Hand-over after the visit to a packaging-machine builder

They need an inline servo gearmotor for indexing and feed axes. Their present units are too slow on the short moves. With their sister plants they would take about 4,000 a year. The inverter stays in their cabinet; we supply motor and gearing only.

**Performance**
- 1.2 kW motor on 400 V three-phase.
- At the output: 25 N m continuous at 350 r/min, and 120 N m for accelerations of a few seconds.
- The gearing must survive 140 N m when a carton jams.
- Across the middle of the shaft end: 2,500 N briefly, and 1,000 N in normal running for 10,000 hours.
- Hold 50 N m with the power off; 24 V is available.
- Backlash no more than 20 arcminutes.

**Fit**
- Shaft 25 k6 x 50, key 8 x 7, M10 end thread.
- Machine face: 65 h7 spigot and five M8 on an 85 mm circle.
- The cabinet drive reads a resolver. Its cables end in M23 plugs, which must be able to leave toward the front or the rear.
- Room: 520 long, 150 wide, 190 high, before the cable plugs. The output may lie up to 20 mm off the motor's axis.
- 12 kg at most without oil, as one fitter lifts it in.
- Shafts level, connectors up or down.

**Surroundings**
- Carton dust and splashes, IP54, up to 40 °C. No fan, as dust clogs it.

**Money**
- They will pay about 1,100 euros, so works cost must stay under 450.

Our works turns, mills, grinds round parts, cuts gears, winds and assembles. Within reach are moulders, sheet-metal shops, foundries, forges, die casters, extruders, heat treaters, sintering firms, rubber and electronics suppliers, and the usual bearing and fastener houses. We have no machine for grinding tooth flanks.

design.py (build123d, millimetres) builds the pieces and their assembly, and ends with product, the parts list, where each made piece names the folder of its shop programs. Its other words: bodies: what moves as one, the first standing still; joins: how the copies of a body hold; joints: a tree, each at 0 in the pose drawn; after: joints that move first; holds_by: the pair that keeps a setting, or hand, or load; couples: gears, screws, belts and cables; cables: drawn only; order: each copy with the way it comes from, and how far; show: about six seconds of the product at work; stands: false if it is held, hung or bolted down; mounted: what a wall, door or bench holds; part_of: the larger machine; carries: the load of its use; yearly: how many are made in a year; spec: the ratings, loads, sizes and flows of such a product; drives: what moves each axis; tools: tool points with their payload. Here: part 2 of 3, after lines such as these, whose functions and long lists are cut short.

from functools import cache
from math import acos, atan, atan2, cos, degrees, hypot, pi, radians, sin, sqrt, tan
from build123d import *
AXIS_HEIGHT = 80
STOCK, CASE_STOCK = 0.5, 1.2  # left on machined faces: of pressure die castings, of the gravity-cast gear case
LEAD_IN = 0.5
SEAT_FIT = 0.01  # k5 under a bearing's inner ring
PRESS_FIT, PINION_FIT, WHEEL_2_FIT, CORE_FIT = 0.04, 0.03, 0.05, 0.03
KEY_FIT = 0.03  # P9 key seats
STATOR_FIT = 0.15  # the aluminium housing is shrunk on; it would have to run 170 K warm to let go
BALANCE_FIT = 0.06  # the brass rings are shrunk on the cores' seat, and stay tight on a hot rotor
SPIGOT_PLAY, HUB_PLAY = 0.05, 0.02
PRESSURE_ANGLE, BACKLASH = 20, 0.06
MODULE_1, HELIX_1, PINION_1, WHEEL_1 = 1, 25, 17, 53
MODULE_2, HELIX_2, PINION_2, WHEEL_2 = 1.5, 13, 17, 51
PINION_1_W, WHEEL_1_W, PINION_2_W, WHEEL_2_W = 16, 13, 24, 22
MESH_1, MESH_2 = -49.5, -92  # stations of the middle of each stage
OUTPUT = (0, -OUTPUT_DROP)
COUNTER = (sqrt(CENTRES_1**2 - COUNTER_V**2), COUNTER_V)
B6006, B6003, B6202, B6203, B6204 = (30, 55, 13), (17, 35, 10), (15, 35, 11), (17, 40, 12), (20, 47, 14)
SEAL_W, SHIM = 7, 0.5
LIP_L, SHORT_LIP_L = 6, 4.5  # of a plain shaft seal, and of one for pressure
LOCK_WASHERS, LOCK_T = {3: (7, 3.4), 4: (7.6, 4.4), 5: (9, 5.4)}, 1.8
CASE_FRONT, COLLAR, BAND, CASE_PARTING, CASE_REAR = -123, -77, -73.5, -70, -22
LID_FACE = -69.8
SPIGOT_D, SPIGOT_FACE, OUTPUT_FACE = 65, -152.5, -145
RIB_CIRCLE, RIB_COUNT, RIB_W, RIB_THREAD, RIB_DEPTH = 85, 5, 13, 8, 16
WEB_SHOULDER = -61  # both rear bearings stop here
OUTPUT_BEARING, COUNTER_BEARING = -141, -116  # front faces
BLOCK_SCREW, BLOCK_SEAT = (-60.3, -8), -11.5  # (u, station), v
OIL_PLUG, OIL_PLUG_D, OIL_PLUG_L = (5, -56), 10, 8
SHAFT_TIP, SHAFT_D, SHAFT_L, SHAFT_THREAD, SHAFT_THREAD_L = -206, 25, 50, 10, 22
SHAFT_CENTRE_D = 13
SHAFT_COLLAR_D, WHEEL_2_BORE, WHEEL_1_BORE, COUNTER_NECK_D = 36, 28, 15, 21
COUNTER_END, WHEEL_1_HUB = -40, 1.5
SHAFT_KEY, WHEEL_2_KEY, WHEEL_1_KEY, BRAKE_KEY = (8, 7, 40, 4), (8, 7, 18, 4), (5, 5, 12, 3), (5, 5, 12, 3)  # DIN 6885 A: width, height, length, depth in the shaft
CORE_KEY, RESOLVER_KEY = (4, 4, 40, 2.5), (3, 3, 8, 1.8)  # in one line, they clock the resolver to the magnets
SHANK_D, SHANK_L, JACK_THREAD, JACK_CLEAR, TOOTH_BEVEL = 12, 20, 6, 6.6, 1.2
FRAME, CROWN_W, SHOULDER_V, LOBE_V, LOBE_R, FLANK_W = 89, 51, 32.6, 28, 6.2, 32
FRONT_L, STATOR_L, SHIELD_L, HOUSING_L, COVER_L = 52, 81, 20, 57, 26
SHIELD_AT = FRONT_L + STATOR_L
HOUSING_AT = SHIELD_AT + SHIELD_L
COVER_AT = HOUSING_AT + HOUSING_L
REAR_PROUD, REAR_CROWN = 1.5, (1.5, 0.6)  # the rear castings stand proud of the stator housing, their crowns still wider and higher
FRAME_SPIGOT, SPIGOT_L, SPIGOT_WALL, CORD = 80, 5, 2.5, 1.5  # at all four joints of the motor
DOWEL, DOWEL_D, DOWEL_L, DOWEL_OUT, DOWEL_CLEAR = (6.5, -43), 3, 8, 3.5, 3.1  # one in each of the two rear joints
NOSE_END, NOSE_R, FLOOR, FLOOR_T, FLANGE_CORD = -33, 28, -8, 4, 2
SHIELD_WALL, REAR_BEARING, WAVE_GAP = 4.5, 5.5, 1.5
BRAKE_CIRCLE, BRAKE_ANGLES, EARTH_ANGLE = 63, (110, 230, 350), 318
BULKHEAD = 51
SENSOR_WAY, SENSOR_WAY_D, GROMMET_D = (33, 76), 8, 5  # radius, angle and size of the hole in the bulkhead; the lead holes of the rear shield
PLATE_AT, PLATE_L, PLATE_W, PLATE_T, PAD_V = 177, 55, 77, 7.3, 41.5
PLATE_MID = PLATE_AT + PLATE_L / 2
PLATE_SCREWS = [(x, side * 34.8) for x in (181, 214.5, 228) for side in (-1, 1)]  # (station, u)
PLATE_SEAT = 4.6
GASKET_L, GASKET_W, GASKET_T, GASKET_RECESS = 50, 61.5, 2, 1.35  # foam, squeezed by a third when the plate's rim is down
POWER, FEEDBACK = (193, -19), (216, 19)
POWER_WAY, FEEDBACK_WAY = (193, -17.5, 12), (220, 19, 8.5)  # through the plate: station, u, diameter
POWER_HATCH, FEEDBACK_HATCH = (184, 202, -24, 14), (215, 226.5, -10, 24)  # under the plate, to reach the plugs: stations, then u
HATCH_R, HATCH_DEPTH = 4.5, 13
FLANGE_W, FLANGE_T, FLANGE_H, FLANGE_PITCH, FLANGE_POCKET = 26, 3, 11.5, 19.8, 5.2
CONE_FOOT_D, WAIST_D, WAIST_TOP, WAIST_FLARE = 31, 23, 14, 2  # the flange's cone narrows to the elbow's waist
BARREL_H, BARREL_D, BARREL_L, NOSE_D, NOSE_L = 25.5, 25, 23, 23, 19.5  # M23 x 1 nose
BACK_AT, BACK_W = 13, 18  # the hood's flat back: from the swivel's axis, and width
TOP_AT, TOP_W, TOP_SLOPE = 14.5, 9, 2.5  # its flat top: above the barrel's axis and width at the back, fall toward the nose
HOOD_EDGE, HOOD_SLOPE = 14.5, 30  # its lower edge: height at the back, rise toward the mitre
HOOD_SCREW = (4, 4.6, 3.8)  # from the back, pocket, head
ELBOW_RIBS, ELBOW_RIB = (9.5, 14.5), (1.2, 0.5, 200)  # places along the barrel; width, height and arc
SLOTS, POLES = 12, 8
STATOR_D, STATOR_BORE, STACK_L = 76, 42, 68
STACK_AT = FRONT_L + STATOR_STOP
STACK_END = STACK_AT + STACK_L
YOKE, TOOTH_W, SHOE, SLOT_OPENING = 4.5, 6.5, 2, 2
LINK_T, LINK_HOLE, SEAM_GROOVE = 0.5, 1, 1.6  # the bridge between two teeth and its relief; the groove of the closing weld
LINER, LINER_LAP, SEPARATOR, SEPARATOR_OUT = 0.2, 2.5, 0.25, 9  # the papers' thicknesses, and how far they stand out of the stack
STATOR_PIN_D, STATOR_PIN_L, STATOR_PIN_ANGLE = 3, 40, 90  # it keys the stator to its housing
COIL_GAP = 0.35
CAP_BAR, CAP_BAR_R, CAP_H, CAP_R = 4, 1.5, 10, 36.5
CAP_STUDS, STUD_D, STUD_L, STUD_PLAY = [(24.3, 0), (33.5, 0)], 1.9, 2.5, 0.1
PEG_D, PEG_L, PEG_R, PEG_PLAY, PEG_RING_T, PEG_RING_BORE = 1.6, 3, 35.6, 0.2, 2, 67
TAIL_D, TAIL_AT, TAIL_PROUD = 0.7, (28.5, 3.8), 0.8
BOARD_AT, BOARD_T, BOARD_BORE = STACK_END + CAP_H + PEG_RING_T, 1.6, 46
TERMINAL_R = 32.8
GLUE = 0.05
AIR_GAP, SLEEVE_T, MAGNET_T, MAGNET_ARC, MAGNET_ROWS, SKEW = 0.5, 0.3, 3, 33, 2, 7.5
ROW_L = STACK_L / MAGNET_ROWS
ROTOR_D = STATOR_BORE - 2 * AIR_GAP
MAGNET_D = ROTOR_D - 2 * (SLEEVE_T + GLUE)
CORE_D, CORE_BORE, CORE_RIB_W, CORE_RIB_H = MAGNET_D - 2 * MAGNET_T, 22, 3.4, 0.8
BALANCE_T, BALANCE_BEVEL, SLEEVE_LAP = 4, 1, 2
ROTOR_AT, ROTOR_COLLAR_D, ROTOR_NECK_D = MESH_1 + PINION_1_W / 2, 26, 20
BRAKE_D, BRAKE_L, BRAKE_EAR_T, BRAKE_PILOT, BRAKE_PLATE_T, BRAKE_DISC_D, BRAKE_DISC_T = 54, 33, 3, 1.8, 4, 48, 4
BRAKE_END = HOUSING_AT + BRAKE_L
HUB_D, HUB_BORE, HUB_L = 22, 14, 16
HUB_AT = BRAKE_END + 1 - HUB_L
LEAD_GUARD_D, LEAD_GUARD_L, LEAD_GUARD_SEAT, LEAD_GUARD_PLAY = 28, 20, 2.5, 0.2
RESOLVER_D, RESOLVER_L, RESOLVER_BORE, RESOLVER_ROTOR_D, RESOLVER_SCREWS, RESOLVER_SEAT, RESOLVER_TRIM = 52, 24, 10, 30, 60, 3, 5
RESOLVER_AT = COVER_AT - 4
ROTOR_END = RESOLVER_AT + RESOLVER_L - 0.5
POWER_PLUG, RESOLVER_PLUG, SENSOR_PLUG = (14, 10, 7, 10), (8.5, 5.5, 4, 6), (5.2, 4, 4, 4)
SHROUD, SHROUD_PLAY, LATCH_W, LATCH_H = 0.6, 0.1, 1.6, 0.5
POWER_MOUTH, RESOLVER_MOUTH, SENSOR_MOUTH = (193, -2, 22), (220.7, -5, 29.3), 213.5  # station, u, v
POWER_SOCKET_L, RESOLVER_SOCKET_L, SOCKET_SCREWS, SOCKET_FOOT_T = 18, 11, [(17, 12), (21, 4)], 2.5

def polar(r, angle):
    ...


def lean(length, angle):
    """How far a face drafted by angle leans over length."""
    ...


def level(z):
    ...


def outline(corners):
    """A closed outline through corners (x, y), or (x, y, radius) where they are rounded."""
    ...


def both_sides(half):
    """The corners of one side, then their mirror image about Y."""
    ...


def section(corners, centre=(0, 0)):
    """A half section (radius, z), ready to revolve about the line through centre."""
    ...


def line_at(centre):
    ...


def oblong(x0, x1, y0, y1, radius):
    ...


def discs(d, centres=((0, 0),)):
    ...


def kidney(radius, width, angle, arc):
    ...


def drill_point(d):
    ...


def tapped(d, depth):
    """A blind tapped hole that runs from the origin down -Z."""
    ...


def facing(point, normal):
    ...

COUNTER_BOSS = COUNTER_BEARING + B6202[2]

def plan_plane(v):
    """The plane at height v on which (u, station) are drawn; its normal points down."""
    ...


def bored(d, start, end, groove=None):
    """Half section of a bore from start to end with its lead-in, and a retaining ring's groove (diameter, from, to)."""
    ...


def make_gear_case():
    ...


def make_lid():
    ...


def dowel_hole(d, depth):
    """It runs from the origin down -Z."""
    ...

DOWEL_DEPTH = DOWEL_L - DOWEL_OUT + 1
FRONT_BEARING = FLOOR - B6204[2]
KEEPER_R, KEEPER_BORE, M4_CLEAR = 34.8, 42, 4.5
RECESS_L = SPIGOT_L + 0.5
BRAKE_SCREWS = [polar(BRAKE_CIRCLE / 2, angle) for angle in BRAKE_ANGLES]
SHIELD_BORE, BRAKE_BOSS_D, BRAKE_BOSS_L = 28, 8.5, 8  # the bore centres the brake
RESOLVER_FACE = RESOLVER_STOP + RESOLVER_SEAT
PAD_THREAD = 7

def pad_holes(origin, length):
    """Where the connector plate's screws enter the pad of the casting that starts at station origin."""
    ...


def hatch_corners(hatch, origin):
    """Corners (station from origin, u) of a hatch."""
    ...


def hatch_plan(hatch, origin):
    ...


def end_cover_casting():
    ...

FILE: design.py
def make_end_cover():
    with BuildPart() as cover:
        add(end_cover_casting())
        split(bisect_by=Plane.XY, keep=Keep.TOP)
        revolve(section(bored(FRAME_SPIGOT, 0, RECESS_L)), Axis.Z, mode=Mode.SUBTRACT)
        extrude(plan_plane(PAD_V) * oblong(-50, 50, -5, COVER_L, 1), -3, mode=Mode.SUBTRACT)
        extrude(hatch_plan(FEEDBACK_HATCH, COVER_AT), HATCH_DEPTH, dir=(0, -1, 0), mode=Mode.SUBTRACT)
        with Locations(facing((*DOWEL, 0), (0, 0, -1))):
            add(dowel_hole(DOWEL_CLEAR, DOWEL_DEPTH), mode=Mode.SUBTRACT)
        with Locations(*[facing(hole, (0, 1, 0)) for hole in pad_holes(COVER_AT, COVER_L)]):
            add(tapped(2.5, PAD_THREAD), mode=Mode.SUBTRACT)
    return cover.part


PLATE_HOLES = [(x - PLATE_MID, u) for x, u in PLATE_SCREWS]
PLATE_PORTS = [(x - PLATE_MID, u) for x, u in (POWER, FEEDBACK)]
PLATE_WAYS = [((x - PLATE_MID, u), d) for x, u, d in (POWER_WAY, FEEDBACK_WAY)]
FLANGE_HOLES = [(sx * FLANGE_PITCH / 2, sy * FLANGE_PITCH / 2) for sx in (-1, 1) for sy in (-1, 1)]
FLANGE_SCREWS = [(x + dx, y + dy) for x, y in PLATE_PORTS for dx, dy in FLANGE_HOLES]


def rounded_rectangle(length, width, radius):
    return [(sx * length / 2, sy * width / 2, radius) for sx, sy in ((-1, -1), (1, -1), (1, 1), (-1, 1))]


GASKET_CORNERS, GASKET_PLAY = rounded_rectangle(GASKET_L, GASKET_W, 2), 0.8
GASKET_HOLES = [hatch_corners(hatch, PLATE_MID) for hatch in (POWER_HATCH, FEEDBACK_HATCH)]


def plate_casting():
    """X along the motor, Y across, Z up from the underside."""
    with BuildPart() as plate:
        extrude(level(-STOCK) * outline(rounded_rectangle(PLATE_L - 0.1, PLATE_W - 0.1, 2)), PLATE_T + STOCK, taper=1.5)
        fillet(plate.edges().group_by(Axis.Z)[-1], 0.5)
        extrude(level(-STOCK) * outline(rounded_rectangle(GASKET_L + GASKET_PLAY, GASKET_W + GASKET_PLAY, 2)), STOCK + GASKET_RECESS, taper=3, mode=Mode.SUBTRACT)
        for centre, d in PLATE_WAYS:
            extrude(level(PLATE_T) * discs(d - 0.8, [centre]), -PLATE_T, taper=2, mode=Mode.SUBTRACT)
        extrude(level(PLATE_T) * discs(5.3, PLATE_HOLES), PLATE_SEAT - PLATE_T, taper=3, mode=Mode.SUBTRACT)
        extrude(level(PLATE_SEAT) * discs(3.3, PLATE_HOLES), -PLATE_SEAT - STOCK, taper=2, mode=Mode.SUBTRACT)
        extrude(level(PLATE_T) * discs(9, [(15, -26)]), -0.4, taper=20, mode=Mode.SUBTRACT)
    return plate.part


def make_connector_plate():
    with BuildPart() as plate:
        add(plate_casting())
        split(bisect_by=Plane.XY, keep=Keep.TOP)
        extrude(discs(2.5, FLANGE_SCREWS), PLATE_T, mode=Mode.SUBTRACT)
        for centre, d in PLATE_WAYS:
            extrude(discs(d, [centre]), PLATE_T, mode=Mode.SUBTRACT)
    return plate.part


def make_plate_gasket():
    """Its two holes lie clear of the seam between rear housing and end cover."""
    with BuildPart() as gasket:
        extrude(outline(GASKET_CORNERS), GASKET_T)
        for corners in GASKET_HOLES:
            extrude(outline(corners), GASKET_T, mode=Mode.SUBTRACT)
    return gasket.part


# ---------------------------------------------------------------- connectors, protective caps and labels


def make_connector_flange():
    """The fixed part of an M23 swivel receptacle: a cone on a square foot, with its sealing groove underneath."""
    pocket = (FLANGE_PITCH - FLANGE_POCKET) / 2
    with BuildPart() as flange:
        revolve(section([(0, 0), (FLANGE_W, 0), (FLANGE_W, FLANGE_T), (CONE_FOOT_D / 2, FLANGE_T), (WAIST_D / 2, FLANGE_H), (0, FLANGE_H)]), Axis.Z)
        extrude(outline(rounded_rectangle(FLANGE_W, FLANGE_W, 2.5)), FLANGE_H, mode=Mode.INTERSECT)
        for angle in range(0, 360, 90):
            extrude(Location((0, 0, FLANGE_T), angle) * oblong(pocket, FLANGE_W, pocket, FLANGE_W, FLANGE_POCKET / 2), FLANGE_H, mode=Mode.SUBTRACT)
        extrude(discs(2.8, FLANGE_HOLES), FLANGE_T, mode=Mode.SUBTRACT)

        # sealing groove and swivel seat
        revolve(section([(0, 0), (9.4, 0), (9.4, 1.15), (11.5, 1.15), (11.5, 0), (11.5, -1), (0, -1)]), Axis.Z, mode=Mode.SUBTRACT)
        revolve(section([(0, 0), (8, 0), (8, 4), (10.2, 4), (10.2, 6), (9.2, 6), (9.2, FLANGE_H), (0, FLANGE_H)]), Axis.Z, mode=Mode.SUBTRACT)
    return flange.part


def crowned(d, height, width):
    """A circle whose flanks run on straight to a flat of that width, so high above its centre."""
    r, corner = d / 2, (width / 2, height)
    u, v = polar(r, degrees(atan2(height, width / 2) - acos(r / hypot(*corner))))
    with BuildSketch() as sketch:
        with BuildLine():
            Polyline((u, v), corner, (-width / 2, height), (-u, v))
            ThreePointArc((-u, v), (0, -r), (u, v))
        make_face()
    return sketch.sketch


def connector_elbow(pins):
    """The part that swivels: column and barrel under one hood, the M23 x 1 nose, and contacts (y, z, diameter)."""
    r, waist, tip = BARREL_D / 2, WAIST_D / 2, BARREL_L + NOSE_L - 1.5
    across, crown = Plane.YZ.shift_origin((0, 0, BARREL_H)), Plane((-BACK_AT, 0, BARREL_H + TOP_AT - 0.1)).rotated((0, TOP_SLOPE, 0))
    column, barrel = Rot(0, 0, 90) * crowned(BARREL_D, BACK_AT, BACK_W), across * crowned(BARREL_D, TOP_AT, TOP_W)
    (rib_w, rib_h, rib_arc), (screw, pocket, head) = ELBOW_RIB, HOOD_SCREW
    with BuildPart() as elbow:
        # the hood: a broad flat back and a flat top, whose flanks meet in a mitre
        extrude(barrel, -BACK_AT - 1)
        extrude(column, BARREL_H + TOP_AT + 1, mode=Mode.INTERSECT)
        extrude(level(BARREL_H) * column, HOOD_EDGE - BARREL_H)
        split(bisect_by=Plane((-BACK_AT, 0, HOOD_EDGE)).rotated((0, -HOOD_SLOPE, 0)), keep=Keep.TOP)
        extrude(barrel, BARREL_L)
        split(bisect_by=crown, keep=Keep.BOTTOM)
        extrude(crown * Pos(screw, 0) * (discs(pocket) - discs(head) + hexagon(2)), -1, mode=Mode.SUBTRACT)

        # the round column with its waist and swivel collar, and two ribs under the barrel
        revolve(section([
            (0, 4.05), (10.15, 4.05), (10.15, 5.95), (9.15, 5.95), (9.15, FLANGE_H + 0.05), (waist, FLANGE_H + 0.05), (waist, WAIST_TOP), (r, WAIST_TOP + WAIST_FLARE), (r, BARREL_H), (0, BARREL_H),
        ]), Axis.Z)
        for x in ELBOW_RIBS:
            extrude(across.offset(x) * kidney(r - rib_h, 4 * rib_h, 270, rib_arc), rib_w)

        # nose, coding key, contacts and the way for their leads
        extrude(across.offset(BARREL_L) * discs(NOSE_D), tip - BARREL_L)
        extrude(across.offset(tip) * discs(NOSE_D - 3), -15, mode=Mode.SUBTRACT)
        extrude(across.offset(tip - 15) * (Pos(0, NOSE_D / 2 - 2) * oblong(-1, 1, -1, 1, 0.3)), 13)
        for y, z, d in pins:
            extrude(across.offset(tip - 15) * discs(d, [(y, z)]), 10)
        extrude(level(4) * discs(15), 12, mode=Mode.SUBTRACT)
    return elbow.part


def make_power_elbow():
    return connector_elbow([(*polar(5.8, 90 + k * 60), 2) for k in range(6)])


def make_feedback_elbow():
    return connector_elbow([(*polar(6.5, 110 + k * 40), 1) for k in range(9)] + [(*polar(2.4, 90 + k * 120), 1) for k in range(3)])


CRUSH = 0.25  # a pinch of the fingers pulls each cap off


def crush_ribs(r, root, angles, length):
    """Thin ribs from a wall at radius root; they bite inside radius r at z = 0 and have run out after length."""
    with BuildPart() as ribs:
        for angle in angles:
            loft([Location((0, 0, z), angle) * oblong(crest, root, -w / 2, w / 2, 0.15) for z, crest, w in ((0, r - CRUSH, 0.9), (length, r + 0.05, 0.6))], ruled=True)
    return ribs.part


CAP_L, CAP_WALL, CAP_GRIP_D, CAP_GRIP_L, CAP_RIBS, CAP_END = NOSE_L + 2, 1.2, 28.5, 6, 24, 1.6


def make_connector_cap():
    """Z runs from its mouth to its closed end."""
    r, end = NOSE_D / 2, CAP_L
    with BuildPart() as cap:
        revolve(section([
            (r + 0.3, 0), (r + CAP_WALL, 0), (r + CAP_WALL + 0.25, end - CAP_GRIP_L), (CAP_GRIP_D / 2 - 1, end - CAP_GRIP_L), (CAP_GRIP_D / 2 - 1.1, end, 0.6), (0, end),
            (0, end - CAP_END), (r + 0.1, end - CAP_END),
        ]), Axis.Z)
        with BuildSketch(level(end - CAP_GRIP_L)):
            with PolarLocations(CAP_GRIP_D / 2 - 1, CAP_RIBS):
                Circle(1)
        extrude(amount=CAP_GRIP_L - 0.8, taper=1)
        add(Location((0, 0, end - CAP_END), (180, 0, 0)) * crush_ribs(r, r + 0.7, range(0, 360, 60), 12))
    return cap.part


COVER_WALL, COVER_GRIP, COVER_MOUTH_D, COVER_SLEEVE_L = 1.3, 14, 33, SHAFT_L + 0.5


def make_shaft_cover():
    """The transport sleeve over shaft end and key; Z runs from the shaft's tip, X toward the key."""
    r, end = SHAFT_D / 2, COVER_SLEEVE_L
    key_w, key_h, key_l, key_depth = SHAFT_KEY
    key_from, key_top = (SHAFT_L - key_l) / 2, r - key_depth + key_h
    with BuildPart() as cover:
        revolve(section([(0, -COVER_WALL), (r + COVER_WALL - 0.1, -COVER_WALL, 1.5), (r + COVER_WALL + 0.1, COVER_GRIP), (COVER_MOUTH_D / 2, end), (0, end)]), Axis.Z)
        extrude(level(end) * oblong(0, key_top + COVER_WALL + 0.8, -key_w / 2 - COVER_WALL - 0.8, key_w / 2 + COVER_WALL + 0.8, 2), key_from - COVER_WALL - 0.3 - end, taper=0.7)
        revolve(section([(0, 0), (r + 0.1, 0), (r + 0.25, COVER_GRIP), (COVER_MOUTH_D / 2 - COVER_WALL, end), (0, end)]), Axis.Z, mode=Mode.SUBTRACT)
        extrude(level(end) * oblong(0, key_top + 0.8, -key_w / 2 - 0.8, key_w / 2 + 0.8, 0.8), key_from - 0.3 - end, taper=0.7, mode=Mode.SUBTRACT)
        add(crush_ribs(r, r + 0.7, range(60, 360, 60), COVER_GRIP))
    return cover.part


GUARD_D, GUARD_WALL, GUARD_BORE = 71, 1.5, 36


def make_spigot_guard():
    """The ring that keeps paint and knocks off spigot and seal; Z runs from the spigot's face."""
    r, rim = GUARD_D / 2, OUTPUT_FACE - SPIGOT_FACE
    with BuildPart() as guard:
        revolve(section([
            (GUARD_BORE / 2, 0), (GUARD_BORE / 2, -GUARD_WALL), (r - 0.15, -GUARD_WALL, 1), (r, rim), (r - GUARD_WALL, rim), (r - GUARD_WALL - 0.15, 0),
        ]), Axis.Z)
        add(crush_ribs(SPIGOT_D / 2, r - GUARD_WALL / 2, range(15, 360, 30), 6))
    return guard.part


PLUG_L, PLUG_HEAD = 13, (15, 2.5)
PLUGS_OUT = (0, 0, 4.5, 0, 0)  # how far each stands off its rib


def make_thread_plug():
    d, t = PLUG_HEAD
    with BuildPart() as plug:
        revolve(section([(0, -PLUG_L), (RIB_THREAD / 2 - 0.8, -PLUG_L), (RIB_THREAD / 2, 0.8 - PLUG_L), (RIB_THREAD / 2, 0), (d / 2 - 0.6, 0), (d / 2 - 0.6, t, 1), (0, t)]), Axis.Z)
        extrude(level(t) * oblong(-4, 4, -0.7, 0.7, 0.3), -1.3, mode=Mode.SUBTRACT)
    return plug.part


LABEL_T = 0.1
RATING_LABEL, RATING_AT = rounded_rectangle(70, 37, 1.5), 96.5
WARNING_LABEL, WARNING_AT = [(*polar(17, 90 + k * 120), 2) for k in range(3)], (184.7, -5.5)


def make_rating_label():
    with BuildPart() as label:
        extrude(outline(RATING_LABEL), LABEL_T)
    return label.part


def make_warning_label():
    with BuildPart() as label:
        extrude(outline(WARNING_LABEL), LABEL_T)
    return label.part


# ---------------------------------------------------------------- gears and shafts but for the shaft end


def pitch_radius(module, teeth, helix):
    return module * teeth / 2 / cos(radians(helix))


def tooth_outline(module, teeth, helix):
    """The transverse section of an involute gear, with a tooth on +X."""
    r = pitch_radius(module, teeth, helix)
    alpha = atan(tan(radians(PRESSURE_ANGLE)) / cos(radians(helix)))
    base, root, tip = r * cos(alpha), r - 1.25 * module, r + module
    form = max(base, root + 0.35 * module)

    def half(radius):
        roll = acos(base / radius)
        return degrees(pi / 2 / teeth - BACKLASH / 2 / r + tan(alpha) - alpha - tan(roll) + roll)

    flank = [(radius, half(radius)) for radius in (form + (tip - form) * (k / 5) ** 1.5 for k in range(6))]
    foot = min(flank[0][1] + degrees(0.25 * module / root), 170 / teeth)
    knee = (root + 0.12 * module, flank[0][1] + (foot - flank[0][1]) * 0.3)
    flank = [(root, foot), knee, *flank]
    with BuildSketch() as sketch:
        with BuildLine():
            for k in range(teeth):
                middle = k * 360 / teeth
                rising, falling = ([polar(radius, middle + side * angle) for radius, angle in flank] for side in (-1, 1))
                Spline(*rising)
                ThreePointArc(rising[-1], polar(tip, middle), falling[-1])
                Spline(*falling[::-1])
                ThreePointArc(falling[0], polar(root, middle + 180 / teeth), polar(root, middle + 360 / teeth - foot))
        make_face()
    return sketch.sketch


def toothed_rim(module, teeth, helix, width):
    """Helical teeth from z = 0 to width, right-handed if helix is positive; a tooth stands on +X at half width."""
    twist = degrees(width * tan(radians(helix)) / pitch_radius(module, teeth, helix))
    face = tooth_outline(module, teeth, helix).face().rotate(Axis.Z, -twist / 2)
    return Solid.extrude_linear_with_rotation(face, (0, 0, 0), (0, 0, width), twist)


def key_seat(key, d, middle, tight=KEY_FIT):
    """The outline of a key's pocket, on its floor, on the +X side of a shaft of diameter d."""
    width, _, length, depth = key
    with BuildSketch(Plane((d / 2 - depth, 0, middle), x_dir=(0, 0, 1), z_dir=(1, 0, 0))) as sketch:
        SlotOverall(length, width - tight)
    return sketch.sketch


def keyway_top(key, bore):
    return bore / 2 - key[3] + key[1] + 0.3


def keyway(key, bore):
    return outline([(0, -key[0] / 2), (keyway_top(key, bore), -key[0] / 2), (keyway_top(key, bore), key[0] / 2), (0, key[0] / 2)])


def stepped(steps):
    """The outline (radius, z) of a shaft from its steps (diameter, end), with a lead-in wherever a step ends free."""
    corners, z = [], 0
    for k, (d, end) in enumerate(steps):
        before, after = steps[k - 1][0] if k else 0, steps[k + 1][0] if k + 1 < len(steps) else 0
        corners += [(d / 2 - LEAD_IN, z), (d / 2, z + LEAD_IN)] if d > before + 1.5 else [(d / 2, z)]
        corners += [(d / 2, end - LEAD_IN), (d / 2 - LEAD_IN, end)] if d > after + 1.5 else [(d / 2, end)]
        z = end
    return corners


def shaft_section(steps):
    return section([(0, 0), *stepped(steps), (0, steps[-1][1])])


def ring_groove(groove):
    d, start, end = groove
    return section([(d / 2, start), (d / 2 + 3, start), (d / 2 + 3, end), (d / 2, end)])


def hub_bore(d, length):
    return section([(0, -1), (d / 2 + LEAD_IN + 1, -1), (d / 2, LEAD_IN), (d / 2, length - LEAD_IN), (d / 2 + LEAD_IN + 1, length + 1), (0, length + 1)])


WHEEL_2_AT, WHEEL_1_AT = MESH_2 - WHEEL_2_W / 2, MESH_1 - WHEEL_1_W / 2 - WHEEL_1_HUB
WHEEL_1_L = WHEEL_1_W + WHEEL_1_HUB
WEB_BEARING = WEB_SHOULDER - B6203[2]
SPACER_L = WEB_BEARING - WHEEL_2_AT - WHEEL_2_W
OUTPUT_STEPS = [(d, end - SHAFT_TIP) for d, end in (
    (SHAFT_D, SHAFT_TIP + SHAFT_L),  # 25 k6 x 50 with an M10 centre hole
    (B6006[0] + SEAT_FIT, OUTPUT_BEARING + B6006[2]), (SHAFT_COLLAR_D, WHEEL_2_AT),
    (WHEEL_2_BORE + WHEEL_2_FIT, WHEEL_2_AT + WHEEL_2_W - 0.5), (B6203[0] + SEAT_FIT, WEB_SHOULDER),
)]
OUTPUT_KEYS = [(SHAFT_KEY, SHAFT_D, SHAFT_L / 2), (WHEEL_2_KEY, WHEEL_2_BORE, MESH_2 - SHAFT_TIP)]


def make_output_shaft():
    with BuildPart() as shaft:
        revolve(shaft_section(OUTPUT_STEPS), Axis.Z)
        for seat in OUTPUT_KEYS:
            extrude(key_seat(*seat), 6, mode=Mode.SUBTRACT)
        with Locations(facing((0, 0, 0), (0, 0, -1))):
            add(tapped(SHAFT_THREAD, SHAFT_THREAD_L), mode=Mode.SUBTRACT)
        revolve(section([(0, 0), (SHAFT_CENTRE_D / 2, 0), (0, SHAFT_CENTRE_D / 2)]), Axis.Z, mode=Mode.SUBTRACT)
    return shaft.part


def make_output_wheel():
    with BuildPart() as wheel:
        add(toothed_rim(MODULE_2, WHEEL_2, -HELIX_2, WHEEL_2_W))
        revolve(hub_bore(WHEEL_2_BORE, WHEEL_2_W), Axis.Z, mode=Mode.SUBTRACT)
        extrude(keyway(WHEEL_2_KEY, WHEEL_2_BORE), WHEEL_2_W, mode=Mode.SUBTRACT)
    return wheel.part


SPACER_BORE, SPACER_D, SPACER_TIP_D = B6203[0] + 0.1, 34, 23


def make_spacer():
    with BuildPart() as spacer:
        revolve(section([(0, 0), (SPACER_D / 2, 0), (SPACER_D / 2, 2.5), (SPACER_TIP_D / 2, SPACER_L), (0, SPACER_L)]), Axis.Z)
        revolve(hub_bore(SPACER_BORE, SPACER_L), Axis.Z, mode=Mode.SUBTRACT)
    return spacer.part


def turned_ring(d, bore, length, bevel):
    with BuildPart() as ring:
        revolve(section([(0, 0), (d / 2 - bevel, 0), (d / 2, bevel), (d / 2, length - bevel), (d / 2 - bevel, length), (0, length)]), Axis.Z)
        revolve(hub_bore(bore, length), Axis.Z, mode=Mode.SUBTRACT)
    return ring.part


WHEEL_SPACER = (22.5, B6003[0] + 0.1, WHEEL_1_AT - WEB_SHOULDER, 0.3)


def make_wheel_spacer():
    """The first wheel is pressed home against it, and it against the rear bearing's inner ring."""
    return turned_ring(*WHEEL_SPACER)


PINION_2_AT = MESH_2 - PINION_2_W / 2 - COUNTER_BEARING
COUNTER_STEPS = [(d, end - COUNTER_BEARING) for d, end in (
    (B6202[0] + SEAT_FIT, COUNTER_BOSS), (COUNTER_NECK_D, WEB_SHOULDER - B6003[2]), (B6003[0] + SEAT_FIT, WHEEL_1_AT - 0.5), (WHEEL_1_BORE + PRESS_FIT, COUNTER_END),
)]
COUNTER_KEY = (WHEEL_1_KEY, WHEEL_1_BORE, WHEEL_1_AT + WHEEL_1_L / 2 - COUNTER_BEARING)
WHEEL_1_RING = (14.3, WHEEL_1_AT + WHEEL_1_L - COUNTER_BEARING, WHEEL_1_AT + WHEEL_1_L - COUNTER_BEARING + 1.1)  # DIN 471 groove
WHEEL_1_HUB_D = 26


def make_countershaft():
    with BuildPart() as shaft:
        revolve(shaft_section(COUNTER_STEPS), Axis.Z)
        with Locations((0, 0, PINION_2_AT)):
            add(toothed_rim(MODULE_2, PINION_2, HELIX_2, PINION_2_W))
        revolve(ring_groove(WHEEL_1_RING), Axis.Z, mode=Mode.SUBTRACT)
        extrude(key_seat(*COUNTER_KEY), 5, mode=Mode.SUBTRACT)
    return shaft.part


def make_first_wheel():
    with BuildPart() as wheel:
        extrude(discs(WHEEL_1_HUB_D), WHEEL_1_HUB)
        with Locations((0, 0, WHEEL_1_HUB)):
            add(toothed_rim(MODULE_1, WHEEL_1, HELIX_1, WHEEL_1_W))
        revolve(hub_bore(WHEEL_1_BORE, WHEEL_1_L), Axis.Z, mode=Mode.SUBTRACT)
        extrude(keyway(WHEEL_1_KEY, WHEEL_1_BORE), WHEEL_1_L, mode=Mode.SUBTRACT)
    return wheel.part


PINION_TIP = pitch_radius(MODULE_1, PINION_1, HELIX_1) + MODULE_1


def make_input_pinion():
    """Its teeth are bevelled to find the wheel's; a screw through its middle jacks it out of the rotor shaft."""
    r, end = (SHANK_D + PINION_FIT) / 2, PINION_1_W + SHANK_L
    clear, thread = JACK_CLEAR / 2, JACK_THREAD / 2
    with BuildPart() as pinion:
        add(toothed_rim(MODULE_1, PINION_1, -HELIX_1, PINION_1_W))
        revolve(section([(PINION_TIP - TOOTH_BEVEL - 1, -1), (PINION_TIP + 1, -1), (PINION_TIP + 1, TOOTH_BEVEL + 1)]), Axis.Z, mode=Mode.SUBTRACT)
        revolve(section([(0, PINION_1_W), (r, PINION_1_W), (r, end - LEAD_IN), (r - LEAD_IN, end), (0, end)]), Axis.Z)
        revolve(section([(0, 0), (clear, 0), (clear, PINION_1_W), (thread, PINION_1_W + drill_point(JACK_CLEAR - JACK_THREAD)), (thread, end), (0, end)]), Axis.Z, mode=Mode.SUBTRACT)
    return pinion.part


REAR_BEARING_AT = SHIELD_AT + REAR_BEARING
ROTOR_STEPS = [(d, end - ROTOR_AT) for d, end in (
    (B6204[0] + SEAT_FIT, FLOOR), (ROTOR_COLLAR_D, STACK_AT - BALANCE_T), (CORE_BORE + CORE_FIT, STACK_END + BALANCE_T), (ROTOR_NECK_D, REAR_BEARING_AT),
    (B6202[0] + SEAT_FIT, HUB_AT - SHIM), (HUB_BORE - HUB_PLAY, RESOLVER_AT), (RESOLVER_BORE - HUB_PLAY, ROTOR_END),
)]
ROTOR_RING_END, HUB_RING_AT = FRONT_BEARING - SHIM, HUB_AT + HUB_L
ROTOR_RINGS = [(19, ROTOR_RING_END - 1.3 - ROTOR_AT, ROTOR_RING_END - ROTOR_AT), (13.4, HUB_RING_AT - ROTOR_AT, HUB_RING_AT + 1.1 - ROTOR_AT)]  # DIN 471 grooves
ROTOR_KEYS = [(key, d, middle - ROTOR_AT) for key, d, middle in (
    (CORE_KEY, CORE_BORE, STACK_AT + STACK_L / 2), (BRAKE_KEY, HUB_BORE, HUB_AT + HUB_L / 2), (RESOLVER_KEY, RESOLVER_BORE, RESOLVER_AT + 1.5 + RESOLVER_KEY[2] / 2),
)]
SOCKET_L, ROTOR_THREAD, ROTOR_CENTRE_D = SHANK_L + 3, 13, 6.5


def make_rotor_shaft():
    with BuildPart() as shaft:
        revolve(shaft_section(ROTOR_STEPS), Axis.Z)
        for groove in ROTOR_RINGS:
            revolve(ring_groove(groove), Axis.Z, mode=Mode.SUBTRACT)
        for seat in ROTOR_KEYS:
            extrude(key_seat(*seat), 5, mode=Mode.SUBTRACT)
        revolve(section([*bored(SHANK_D, 0, SOCKET_L)[:-1], (0, SOCKET_L + drill_point(SHANK_D))]), Axis.Z, mode=Mode.SUBTRACT)
        with Locations((0, 0, ROTOR_END - ROTOR_AT)):
            add(tapped(5, ROTOR_THREAD), mode=Mode.SUBTRACT)
        end = ROTOR_END - ROTOR_AT
        revolve(section([(0, end), (ROTOR_CENTRE_D / 2, end), (0, end - ROTOR_CENTRE_D / 2)]), Axis.Z, mode=Mode.SUBTRACT)
    return shaft.part


# ---------------------------------------------------------------- rotor and stator

POLE_ANGLES = [SKEW / 2 + k * 360 / POLES for k in range(POLES)]


def core_section(bore):
    """A rib stands between each two magnets, and the keyway half the skew off a pole."""
    with BuildSketch() as sketch:
        Circle(CORE_D / 2 - GLUE)
        for angle in POLE_ANGLES:
            add(Rot(0, 0, angle + 180 / POLES) * oblong(CORE_BORE / 2, CORE_D / 2 + CORE_RIB_H, -CORE_RIB_W / 2, CORE_RIB_W / 2, 0.4))
        Circle(bore / 2, mode=Mode.SUBTRACT)
        add(keyway(CORE_KEY, CORE_BORE), mode=Mode.SUBTRACT)
    return sketch.sketch


def make_rotor_core():
    """One for each row of magnets; the second goes on the key turned over, which gives the skew."""
    with BuildPart() as core:
        extrude(core_section(CORE_BORE - 1), ROW_L)
        revolve(hub_bore(CORE_BORE, ROW_L), Axis.Z, mode=Mode.SUBTRACT)
    return core.part


BALANCING_RING = (MAGNET_D, CORE_BORE + CORE_FIT - BALANCE_FIT, BALANCE_T, BALANCE_BEVEL)


def make_balancing_ring():
    """It closes the magnets' pockets and leads the sleeve on; the finished rotor is balanced by drilling it."""
    return turned_ring(*BALANCING_RING)


def make_magnet():
    with BuildPart() as magnet:
        revolve(Rot(0, 0, -MAGNET_ARC / 2) * section([(CORE_D / 2, GLUE), (MAGNET_D / 2, GLUE), (MAGNET_D / 2, ROW_L - GLUE), (CORE_D / 2, ROW_L - GLUE)]), Axis.Z, MAGNET_ARC)
    return magnet.part


def tube(d, bore, length):
    with BuildPart() as part:
        with BuildSketch():
            Circle(d / 2)
            Circle(bore / 2, mode=Mode.SUBTRACT)
        extrude(amount=length)
    return part.part


def make_rotor_sleeve():
    return tube(ROTOR_D, ROTOR_D - 2 * SLEEVE_T, STACK_L + 2 * SLEEVE_LAP)


SECTOR = 180 / SLOTS
TEETH = [k * 2 * SECTOR for k in range(SLOTS)]

YOKE_AT, SHOE_AT = STATOR_D / 2 - YOKE, STATOR_BORE / 2 + SHOE
FLANK_AT = SHOE_AT + 0.5
COIL_FROM, COIL_TO = FLANK_AT + LINER, YOKE_AT - LINER


def sector_edge(x, gap=0.0):
    """Half the width of one tooth's sector at x along the tooth, less gap."""
    return x * tan(radians(SECTOR)) - gap


def slot_section():
    """The room between the tooth on +X and the next one, with its opening to the bore."""
    half = [(SHOE_AT - 4, sector_edge(SHOE_AT - 4, SLOT_OPENING / 2)), (SHOE_AT - 1, sector_edge(SHOE_AT - 1, SLOT_OPENING / 2)), (FLANK_AT, TOOTH_W / 2), (YOKE_AT, TOOTH_W / 2)]
    return outline([*half, (YOKE_AT, sector_edge(YOKE_AT)), *(turned_by((x, -y), 2 * SECTOR) for x, y in reversed(half))])


def make_stator_core():
    """Twelve teeth, stamped as one chain with thin bridges at their backs. The chain is wound while it lies open, then rolled shut and
    laser-welded along one seam. It is drawn shut, without the cuts that have closed under the bridges."""
    r = (STATOR_D + STATOR_FIT) / 2
    seam, *links = [angle + SECTOR for angle in TEETH]
    with BuildPart() as core:
        with BuildSketch():
            Circle(r)
            Circle(STATOR_BORE / 2, mode=Mode.SUBTRACT)
            with PolarLocations(0, SLOTS):
                add(slot_section(), mode=Mode.SUBTRACT)
            add(discs(LINK_HOLE, [polar(r - LINK_T - LINK_HOLE / 2, angle) for angle in links]), mode=Mode.SUBTRACT)
            add(discs(SEAM_GROOVE, [polar(r, seam)]), mode=Mode.SUBTRACT)
            add(discs(STATOR_PIN_D + 0.05, [polar(STATOR_D / 2, STATOR_PIN_ANGLE)]), mode=Mode.SUBTRACT)
        extrude(amount=STACK_L)

        # the end laminations are pierced for the caps' studs
        studs = discs(STUD_D + STUD_PLAY, [turned_by(stud, angle) for angle in TEETH for stud in CAP_STUDS])
        for z, depth in ((0, STUD_L + 0.5), (STACK_L, -STUD_L - 0.5)):
            extrude(level(z) * studs, depth, mode=Mode.SUBTRACT)
    return core.part


def make_slot_liner():
    """Aramid paper, folded against one flank of a tooth, its yoke and its shoe, and back over the coil; it laps both caps."""
    flank, outside = TOOTH_W / 2, COIL_GAP - LINER
    with BuildPart() as liner:
        extrude(level(-LINER_LAP) * outline([
            (FLANK_AT, flank), (YOKE_AT, flank),
            *[(x, sector_edge(x, gap)) for x, gap in ((YOKE_AT, outside), (COIL_TO - LINER_LAP, outside), (COIL_TO - LINER_LAP, COIL_GAP), (COIL_TO, COIL_GAP))],
            (COIL_TO, flank + LINER), (COIL_FROM, flank + LINER),
            *[(x, sector_edge(x, gap)) for x, gap in ((COIL_FROM, COIL_GAP), (COIL_FROM + LINER_LAP, COIL_GAP), (COIL_FROM + LINER_LAP, outside), (FLANK_AT, outside))],
        ]), STACK_L + 2 * LINER_LAP)
    return liner.part


def make_phase_separator():
    """Aramid paper between the two coils of a slot, up to the tops of their heads."""
    with BuildPart() as separator:
        extrude(level(-SEPARATOR_OUT) * outline(both_sides([(SEPARATOR / 2, SHOE_AT), (SEPARATOR / 2, YOKE_AT + 0.9)])), STACK_L + 2 * SEPARATOR_OUT)
    return separator.part


def make_tooth_cap():
    """It stands on a tooth's end by two studs: a hollow bar for the wire between two cheeks, the outer with a notch for a peg."""
    inner, bar, notch = STATOR_BORE / 2 + 1.2, TOOTH_W / 2 - 0.05, PEG_D / 2 + PEG_PLAY
    with BuildPart() as cap:
        extrude(Plane.YZ.offset(inner + 0.6) * outline(both_sides([(bar, 0), (bar - 0.05, CAP_BAR, CAP_BAR_R)])), YOKE_AT - inner)
        extrude(oblong(inner, FLANK_AT, -5.4, 5.4, 0.5), CAP_H - 2, taper=1)
        cheek = [both_sides([(8.2 - less, YOKE_AT + less, 0.6), (8.2 - less, CAP_R - 1.1 - less, 0.6), (2, CAP_R - 0.1 - less, 8)]) for less in (0, lean(CAP_H, 1))]
        loft([Location((0, 0, z), -90) * outline(corners) for z, corners in zip((0, CAP_H), cheek)], ruled=True)
        extrude(level(CAP_H) * oblong(PEG_R - notch, CAP_R + 2, -notch, notch, 0.8), -PEG_L - 1, mode=Mode.SUBTRACT)
        extrude(oblong(CAP_STUDS[0][0] + 1.5, CAP_STUDS[1][0] - 1.5, 1.5 - bar, bar - 1.5, 0.8), CAP_BAR - 1.5, taper=2, mode=Mode.SUBTRACT)
        for centre in CAP_STUDS:
            revolve(section(peg(STUD_D, STUD_L), centre), line_at(centre))
    return cap.part


def peg(d, length):
    """Half section of a moulded peg with a coned tip, from z = 0 downward."""
    return [(0, 0), (d / 2, 0), (d / 2, 0.7 - length), (d / 2 - 0.35, -length), (0, -length)]


def make_peg_ring():
    with BuildPart() as ring:
        add(tube(2 * CAP_R, PEG_RING_BORE, PEG_RING_T))
        for k in range(SLOTS):
            centre = polar(PEG_R, k * 2 * SECTOR)
            revolve(section(peg(PEG_D, PEG_L), centre), line_at(centre))
    return ring.part


def coil_loop(x, build):
    """The outline of a turn that lies build off the tooth, at x along it."""
    w = TOOTH_W / 2 + LINER + build
    return Plane.YZ.offset(x) * oblong(-w, w, -CAP_BAR - build, STACK_L + CAP_BAR + build, CAP_BAR_R + build)


def coil_build(x):
    return sector_edge(x, COIL_GAP) - TOOTH_W / 2 - LINER


def make_coil():
    """72 turns, with both ends led up to the wiring board."""
    with BuildPart() as coil:
        loft([coil_loop(x, coil_build(x)) for x in (COIL_FROM, COIL_TO)], ruled=True)
        extrude(coil_loop(COIL_FROM - 1, 0), 12, mode=Mode.SUBTRACT)
        x, y = TAIL_AT
        extrude(level(STACK_L + CAP_BAR + 1) * discs(TAIL_D, [(x, y), (x, -y)]), BOARD_AT + BOARD_T + TAIL_PROUD - STACK_END - CAP_BAR - 1)
    return coil.part


def turned_by(point, angle):
    return polar(hypot(*point), angle + degrees(atan2(point[1], point[0])))


COIL_PADS = [[turned_by((TAIL_AT[0], side * TAIL_AT[1]), k * 2 * SECTOR) for side in (-1, 1)] for k in range(SLOTS)]
LINE_COILS = (2, 1, 0)  # the coils at which U, V and W enter
TERMINAL_ANGLES = [degrees(atan2(*COIL_PADS[k][1][::-1])) for k in LINE_COILS]
TERMINALS = [polar(TERMINAL_R, angle) for angle in TERMINAL_ANGLES]
PAD_HOLE, TERMINAL_HOLE = 1, 1.6
SENSOR_COIL, SENSOR_R, SENSOR_D, SENSOR_HOLE_D = 90, 31.3, 3.4, 3.6  # on a coil at the star point, where the voltage is least
SENSOR_HOLE = polar(SENSOR_R, SENSOR_COIL)
SENSOR_AT, SENSOR_END = STACK_END + CAP_BAR + coil_build(SENSOR_R), HOUSING_AT + 3


def make_wiring_board():
    with BuildPart() as board:
        with BuildSketch():
            Circle(CAP_R)
            Circle(BOARD_BORE / 2, mode=Mode.SUBTRACT)
            add(discs(PAD_HOLE, [pad for pair in COIL_PADS for pad in pair]), mode=Mode.SUBTRACT)
            add(discs(TERMINAL_HOLE, TERMINALS), mode=Mode.SUBTRACT)
            add(discs(SENSOR_HOLE_D, [SENSOR_HOLE]), mode=Mode.SUBTRACT)
        extrude(amount=BOARD_T)
    return board.part


def make_temperature_sensor():
    """Its double sleeve lies on the coil's head, and runs on through board and shield, clear of all that is live."""
    r = SENSOR_D / 2
    with BuildPart() as sensor:
        extrude(Rot(0, -SECTOR, 0) * oblong(-5.5, r - 0.1, -r - 0.1, r + 0.1, 1.2), 2)
        extrude(level(0.5) * discs(SENSOR_D), SENSOR_END - SENSOR_AT - 0.5)
    return sensor.part


# ---------------------------------------------------------------- bought units and standard parts


def tongue_section(size, play=0.0):
    """One corner is cut off, so that the plug goes in one way only."""
    w, h = (side / 2 - SHROUD - SHROUD_PLAY + play for side in size[:2])
    return outline([(-w, -h), (w - h / 2, -h), (w, -h / 2), (w, h), (-w, h)])


def shroud_section(size):
    return oblong(-size[0] / 2, size[0] / 2, -size[1] / 2, size[1] / 2, 0.4)


def latched_plug(size):
    """Its grip stands on z = 0 and its tongue points to -Z, with a catch on top."""
    top = size[1] / 2 - SHROUD - SHROUD_PLAY
    with BuildPart() as plug:
        extrude(shroud_section(size), size[3])
        extrude(tongue_section(size), -size[2])
        extrude(Plane.YZ * outline([(top - 0.2, -3.2), (top, -3.2), (top + LATCH_H, -1.6), (top + LATCH_H, -1.2), (top - 0.2, -1.2)]), LATCH_W / 2, both=True)
    return plug.part


def socket_hollow(size):
    """The room for a plug's tongue, and the window for its catch."""
    half = LATCH_W / 2 + SHROUD_PLAY
    with BuildPart() as hollow:
        extrude(tongue_section(size, SHROUD_PLAY), -size[2] - SHROUD_PLAY)
        extrude(level(-1.15) * outline(both_sides([(half, 0), (half, size[1] / 2)])), -2.2)
    return hollow.part


def mouth(place, side, origin=0.0):
    """The face of a socket that opens across the motor toward side, on a piece that starts at station origin."""
    x, u, v = place
    return Plane((u, v, x - origin), x_dir=(0, 0, -side), z_dir=(side, 0, 0)).location


def make_power_socket():
    """It stands on the brake's end plate, by a foot."""
    face, (_, u, v) = mouth(POWER_MOUTH, -1, BRAKE_END), POWER_MOUTH
    (u0, v0), (u1, v1), end = *SOCKET_SCREWS, u + POWER_SOCKET_L
    with BuildPart() as socket:
        extrude(face * shroud_section(POWER_PLUG), -POWER_SOCKET_L)
        extrude(outline([(u0 - 7, v), (u0 - 4, v0 - 2, 3), (u1 - 3, v1 - 4.5, 2), (u1 + 4.5, v1 - 2, 2), (u0 + 4, v0 + 3, 3), (end - 1, v)]), SOCKET_FOOT_T)
        extrude(discs(3.4, SOCKET_SCREWS), SOCKET_FOOT_T, mode=Mode.SUBTRACT)
        add(face * socket_hollow(POWER_PLUG), mode=Mode.SUBTRACT)
    return socket.part


def make_sensor_socket():
    """Its flange lies on the bulkhead at z = 0, and two barbed arms snap through."""
    r, wall, length = SENSOR_WAY_D / 2 - 0.05, RESOLVER_FACE - BULKHEAD + 0.05, SENSOR_MOUTH - HOUSING_AT - BULKHEAD
    with BuildPart() as socket:
        revolve(section([(r - SHROUD, 0), (r, 0), (r, wall), (r + LATCH_H, wall), (r - 0.1, wall + 1.4), (r - SHROUD, wall + 1.4)]), Axis.Z)
        extrude(oblong(-r - 1, r + 1, -2, 2, 0.1), length, mode=Mode.INTERSECT)
        extrude(discs(SENSOR_WAY_D + 1.5), -2)
        extrude(shroud_section(SENSOR_PLUG), length)
        add(Pos(0, 0, length) * socket_hollow(SENSOR_PLUG), mode=Mode.SUBTRACT)
    return socket.part


DISC_ROOM = BRAKE_L - BRAKE_PLATE_T - BRAKE_DISC_T - 0.2


def make_brake_magnet():
    """Coil, springs, armature and end plate in one closed body, with a pilot and three ears."""
    pilot, hub, room, plate = (SHIELD_BORE - SPIGOT_PLAY) / 2, HUB_D / 2 + 0.6, BRAKE_DISC_D / 2 + 1, BRAKE_L - BRAKE_PLATE_T
    with BuildPart() as magnet:
        revolve(section([
            (hub, -BRAKE_PILOT), (pilot - 0.3, -BRAKE_PILOT), (pilot, 0.3 - BRAKE_PILOT), (pilot, 0), (BRAKE_D / 2, 0), (BRAKE_D / 2, BRAKE_L),
            (hub + 1, BRAKE_L), (hub + 1, plate), (room, plate), (room, DISC_ROOM), (hub, DISC_ROOM),
        ]), Axis.Z)
        revolve(section(bored(LEAD_GUARD_D + LEAD_GUARD_PLAY, BRAKE_L, BRAKE_L - LEAD_GUARD_SEAT)), Axis.Z, mode=Mode.SUBTRACT)
        for angle in BRAKE_ANGLES:
            extrude(Rot(0, 0, angle) * oblong(BRAKE_D / 2 - 5, BRAKE_CIRCLE / 2 + 4, -4.5, 4.5, 4), BRAKE_EAR_T)
        extrude(discs(M4_CLEAR, BRAKE_SCREWS), BRAKE_EAR_T, mode=Mode.SUBTRACT)
        extrude(level(plate) * discs(3, SOCKET_SCREWS), BRAKE_PLATE_T, mode=Mode.SUBTRACT)
    return magnet.part


def make_brake_disc():
    """The friction disc floats on the splines of its keyed hub, so the shaft's growth and end play leave the brake's gap alone."""
    with BuildPart() as disc:
        extrude(discs(HUB_D), HUB_L)
        extrude(level(HOUSING_AT + DISC_ROOM + 0.1 - HUB_AT) * discs(BRAKE_DISC_D), BRAKE_DISC_T)
        revolve(hub_bore(HUB_BORE, HUB_L), Axis.Z, mode=Mode.SUBTRACT)
        extrude(keyway(BRAKE_KEY, HUB_BORE), HUB_L, mode=Mode.SUBTRACT)
    return disc.part


def make_lead_guard():
    """It keeps the leads' spare length off the turning shaft."""
    return tube(LEAD_GUARD_D, LEAD_GUARD_D - 2, LEAD_GUARD_L)


RESOLVER_EAR_T, RESOLVER_WASHER = 2, (15, 5.3, 2)


def make_resolver_stator():
    """Its ears are slotted, to set the commutation's zero; its socket stands on top."""
    r, face = RESOLVER_D / 2 - SPIGOT_PLAY / 2, mouth(RESOLVER_MOUTH, 1, RESOLVER_AT)
    with BuildPart() as stator:
        revolve(section([(RESOLVER_ROTOR_D / 2 + 0.4, 0), (r - LEAD_IN, 0), (r, LEAD_IN), (r, RESOLVER_L - 6), (r - 3, RESOLVER_L - 6), (r - 3, RESOLVER_L, 2), (RESOLVER_ROTOR_D / 2 + 0.4, RESOLVER_L)]), Axis.Z)
        for angle in (0, 180):
            extrude(Location((0, 0, RESOLVER_SEAT), angle) * oblong(r - 5, RESOLVER_SCREWS / 2 + 3.5, -7, 7, 3.3), RESOLVER_EAR_T)
            extrude(level(RESOLVER_SEAT) * kidney(RESOLVER_SCREWS / 2, 3.4, angle, 2 * RESOLVER_TRIM), RESOLVER_EAR_T, mode=Mode.SUBTRACT)
        extrude(face * shroud_section(RESOLVER_PLUG), -RESOLVER_SOCKET_L)
        extrude(face * Pos(0, 0, -RESOLVER_PLUG[2] - 1) * oblong(-2.5, 2.5, -10, 0, 0.4), RESOLVER_PLUG[2] + 2 - RESOLVER_SOCKET_L)
        add(face * socket_hollow(RESOLVER_PLUG), mode=Mode.SUBTRACT)
    return stator.part


def make_resolver_rotor():
    r = RESOLVER_ROTOR_D / 2
    with BuildPart() as rotor:
        revolve(section([(RESOLVER_BORE / 2, 0), (9, 0), (9, 2), (r, 2), (r, RESOLVER_L - 2), (9, RESOLVER_L - 2), (9, RESOLVER_L), (RESOLVER_BORE / 2, RESOLVER_L)]), Axis.Z)
        revolve(hub_bore(RESOLVER_BORE, RESOLVER_L), Axis.Z, mode=Mode.SUBTRACT)
        extrude(keyway(RESOLVER_KEY, RESOLVER_BORE), RESOLVER_L, mode=Mode.SUBTRACT)
    return rotor.part


def ball_track(bearing):
    """Radius of the balls' circle, and of a ball."""
    bore, d, _ = bearing
    return (bore + d) / 4, 0.15 * (d - bore)


@cache
def inner_ring(bearing):
    bore, d, width = bearing
    track, ball = ball_track(bearing)
    with BuildPart() as ring:
        add(tube(bore + 0.32 * (d - bore), bore, width))
        with Locations((0, 0, width / 2)):
            Torus(track, ball + 0.03, mode=Mode.SUBTRACT)
    return ring.part


@cache
def outer_ring(bearing, shielded=True):
    """With the balls that it holds. A shielded bearing is greased for life; an open one runs in the oil, and lets it through to the seal."""
    bore, d, width = bearing
    track, ball = ball_track(bearing)
    lip, race, shield = (bore + 0.32 * (d - bore)) / 2 + 0.25, track + 0.6 * ball, 0.8
    inside = [(lip, width), (lip, width - shield), (race, width - shield), (race, shield), (lip, shield), (lip, 0)] if shielded else [(race, width), (race, 0)]
    with BuildPart() as ring:
        revolve(section([(d / 2 - 0.3, 0), (d / 2, 0.3), (d / 2, width - 0.3), (d / 2 - 0.3, width), *inside]), Axis.Z)
        with Locations((0, 0, width / 2)):
            Torus(track, ball)  # the row of balls
    return ring.part


def lip_seal(shaft, d, lip=LIP_L):
    """Its closed face is z = 0; lip and garter spring open toward +Z."""
    r = shaft / 2
    with BuildPart() as seal:
        revolve(section([
            (r + 0.4, 0), (d / 2 - 0.4, 0), (d / 2 + 0.02, 0.4), (d / 2 + 0.02, SEAL_W - 0.8), (d / 2 - 0.4, SEAL_W), (d / 2 - 1.8, SEAL_W), (d / 2 - 1.8, 1.8), (r + 2.2, 1.8),
            (r + 2, lip - 2.5), (r + 3, lip - 1.5), (r + 2.6, lip), (r + 0.8, lip), (r - 0.02, lip - 0.8), (r - 0.02, lip - 1.4), (r + 1, lip - 4),
        ]), Axis.Z)
    return seal.part


def sealing_cap(d):
    with BuildPart() as cap:
        revolve(section([(0, 0), (d / 2 - 0.4, 0), (d / 2 + 0.02, 0.4), (d / 2 + 0.02, SEAL_W - 0.8), (d / 2 - 0.4, SEAL_W), (d / 2 - 1.8, SEAL_W), (d / 2 - 1.8, 1.8), (0, 1.8)]), Axis.Z)
    return cap.part


def retaining_ring(groove_d, width, thickness):
    """As seated: width is positive for a shaft ring, negative for a bore ring; the gap lies on +X."""
    r, lug = groove_d / 2, abs(width) * 0.9
    with BuildPart() as ring:
        with BuildSketch():
            Circle(max(r, r + width))
            Circle(min(r, r + width), mode=Mode.SUBTRACT)
            eyes = [turned_by((r + width * 0.9, side * (lug + 0.8)), 0) for side in (-1, 1)]
            add(discs(2 * lug * 0.8, eyes))
            add(discs(lug * 0.6, eyes), mode=Mode.SUBTRACT)
            with Locations((r, 0)):
                Rectangle(6 * abs(width), 2, mode=Mode.SUBTRACT)
        extrude(amount=thickness)
    return ring.part


def parallel_key(key):
    """It lies as in a seat on the +X side of a shaft, with its underside on x = 0."""
    with BuildPart() as part:
        extrude(key_seat(key, 2 * key[3], 0, tight=0), key[1])
    return part.part


def o_ring(bore, cord):
    with BuildPart() as ring:
        Torus((bore + cord) / 2, cord / 2)
    return ring.part


def make_wave_spring():
    """Three waves, drawn as they sit."""
    outer, inner, thickness, steps = B6202[1] / 2 - 0.3, B6202[1] / 2 - 3.3, 0.4, 24
    rise = [(WAVE_GAP - thickness) * min(max(0.5 + 0.75 * cos(6 * pi * k / steps), 0), 1) for k in range(steps + 1)]
    with BuildPart() as spring:
        loft([Rot(0, 0, k * 360 / steps) * section([(inner, z), (outer, z), (outer, z + thickness), (inner, z + thickness)]) for k, z in enumerate(rise[: steps // 3 + 1])], ruled=True)
        wave = spring.part
        with PolarLocations(0, 2, 120, 240):
            add(wave)
    return spring.part


BUSH_DEPTH, BUSH_WALL, BUSH_FIT = 3, 0.7, 0.4


def lead_bush(d):
    """It lines the leads' way through the plate, whose hole squeezes it."""
    return tube(d + BUSH_FIT, d + BUSH_FIT - 2 * BUSH_WALL, BUSH_DEPTH + PLATE_T)


def grommet(bore):
    """Its flange stands on z = 0."""
    r = GROMMET_D / 2
    with BuildPart() as part:
        revolve(section([(bore / 2, 1), (r + 0.5, 1), (r + 0.5, 0), (r + 0.02, 0), (r + 0.02, -5.2), (r - 0.4, -6), (bore / 2, -6)]), Axis.Z)
    return part.part


def dowel_pin(d, length):
    """ISO 2338 m6."""
    r = (d + SEAT_FIT) / 2
    with BuildPart() as pin:
        revolve(section([(0, 0), (r - 0.3, 0), (r, 0.3), (r, length - 0.3), (r - 0.3, length), (0, length)]), Axis.Z)
    return pin.part


TAG_T, TAG_L, LUG_TURN, EARTH_WASHER = 0.8, 6.5, 4, (8, 4.3, 0.5)


def make_earth_lug():
    with BuildPart() as lug:
        extrude(discs(8), TAG_T)
        extrude(oblong(-2, 2, 0, TAG_L + 1, 0.5), TAG_T)
        extrude(discs(3.6, [(0, TAG_L)]), 8)
        extrude(discs(4.3), TAG_T, mode=Mode.SUBTRACT)
    return lug.part


def hexagon(across):
    with BuildSketch() as sketch:
        RegularPolygon(across / 2, 6, major_radius=False)
    return sketch.sketch


def shank(d, length):
    tip = 0.12 * d if d < 5 else 0.6
    return [(d / 2, 0), (d / 2, tip - length), (d / 2 - tip, -length), (0, -length)]


@cache
def cap_screw(d, length):
    """ISO 4762."""
    head, socket = {2.5: (4.5, 2), 3: (5.5, 2.5), 4: (7, 3), 5: (8.5, 4), 6: (10, 5)}[d]
    with BuildPart() as screw:
        revolve(section([(0, d), (0.45 * head, d), (head / 2, 0.9 * d), (head / 2, 0), *shank(d, length)]), Axis.Z)
        extrude(level(d) * hexagon(socket), -0.55 * d, mode=Mode.SUBTRACT)
    return screw.part


@cache
def lock_washer(d):
    return tube(*LOCK_WASHERS[d], LOCK_T)


def make_lid_screw():
    """DIN 7984 M6 x 16."""
    with BuildPart() as screw:
        revolve(section([(0, 4), (4.4, 4), (5, 3.4), (5, 0), *shank(6, 16)]), Axis.Z)
        extrude(level(4) * hexagon(4), -3, mode=Mode.SUBTRACT)
    return screw.part


def make_block_screw():
    """ISO 4017 M5 x 30."""
    with BuildPart() as screw:
        extrude(hexagon(8), 3.5)
        revolve(section([(0, 3.5), (4, 3.5), (4.7, 3), (4.7, 0), (0, 0)]), Axis.Z, mode=Mode.INTERSECT)
        revolve(section([(0, 0), *shank(5, 30)]), Axis.Z)
    return screw.part


def make_oil_plug():
    """DIN 906 M10 x 1."""
    with BuildPart() as plug:
        revolve(section([(0, 0), *shank(OIL_PLUG_D, OIL_PLUG_L)]), Axis.Z)
        extrude(hexagon(5), -4, mode=Mode.SUBTRACT)
    return plug.part


# ---------------------------------------------------------------- assembly


def point(x, u=0.0, v=0.0):
    return [x, u, AXIS_HEIGHT + v]


def at(x, centre=(0, 0), turn=0.0):
    """Z along the shafts, toward the connectors."""
    return Plane(tuple(point(x, *centre)), x_dir=(0, 1, 0), z_dir=(1, 0, 0)).location * Rot(0, 0, turn)


def back(x, centre=(0, 0), turn=0.0):
    """Z along the shafts, toward the output."""
    return at(x, centre, turn) * Rot(180, 0, 0)


def up(x, u, v):
    return Pos(*point(x, u, v))


def down(x, u, v):
    return Plane(tuple(point(x, u, v)), x_dir=(0, 1, 0), z_dir=(0, 0, -1)).location


def keyed(origin, seat):
    key, d, middle = seat
    return origin * Pos(d / 2 - key[3], 0, middle)


def in_mesh(turn, teeth, centre, other_teeth, other_centre):
    """How far a gear is turned so that it meshes with one that stands at turn."""
    line = degrees(atan2(other_centre[1] - centre[1], other_centre[0] - centre[0]))
    return line + 180 + 180 / other_teeth - (turn - line) * teeth / other_teeth


OUTPUT_TURN = 90
COUNTER_TURN = in_mesh(OUTPUT_TURN, WHEEL_2, OUTPUT, PINION_2, COUNTER)
PINION_TURN = in_mesh(COUNTER_TURN, WHEEL_1, COUNTER, PINION_1, (0, 0))
ROTOR_TURN = 90
SIDE_DRAFT, SIDE_AT = 0.8, FRAME / 2 + REAR_PROUD + 0.3 - lean(WARNING_AT[0] - PLATE_AT, 0.8)

if __name__ == "__main__":
    output, counter, rotor = at(SHAFT_TIP, OUTPUT, OUTPUT_TURN), at(COUNTER_BEARING, COUNTER, COUNTER_TURN), at(ROTOR_AT, turn=ROTOR_TURN)
    liner, coil, tooth_cap, peg_ring, magnet = make_slot_liner(), make_coil(), make_tooth_cap(), make_peg_ring(), make_magnet()
    lid_screw, plug, cap, flange, small_key = make_lid_screw(), make_thread_plug(), make_connector_cap(), make_connector_flange(), parallel_key(WHEEL_1_KEY)
    separator, core, balancing_ring, dowel = make_phase_separator(), make_rotor_core(), make_balancing_ring(), dowel_pin(DOWEL_D, DOWEL_L)
    frame_cord, flange_cord = o_ring(77.5, CORD), o_ring(19.5, CORD)
    rows = at(STACK_AT, turn=ROTOR_TURN), back(STACK_END, turn=ROTOR_TURN)
    block = down(*BLOCK_SCREW[::-1], BLOCK_SEAT)
    assembly = Compound(children=[
        at(0) * make_gear_case(),  # Gear case-1
        down(CASE_PARTING, 0, LID_FACE) * make_lid(),  # Lid-1
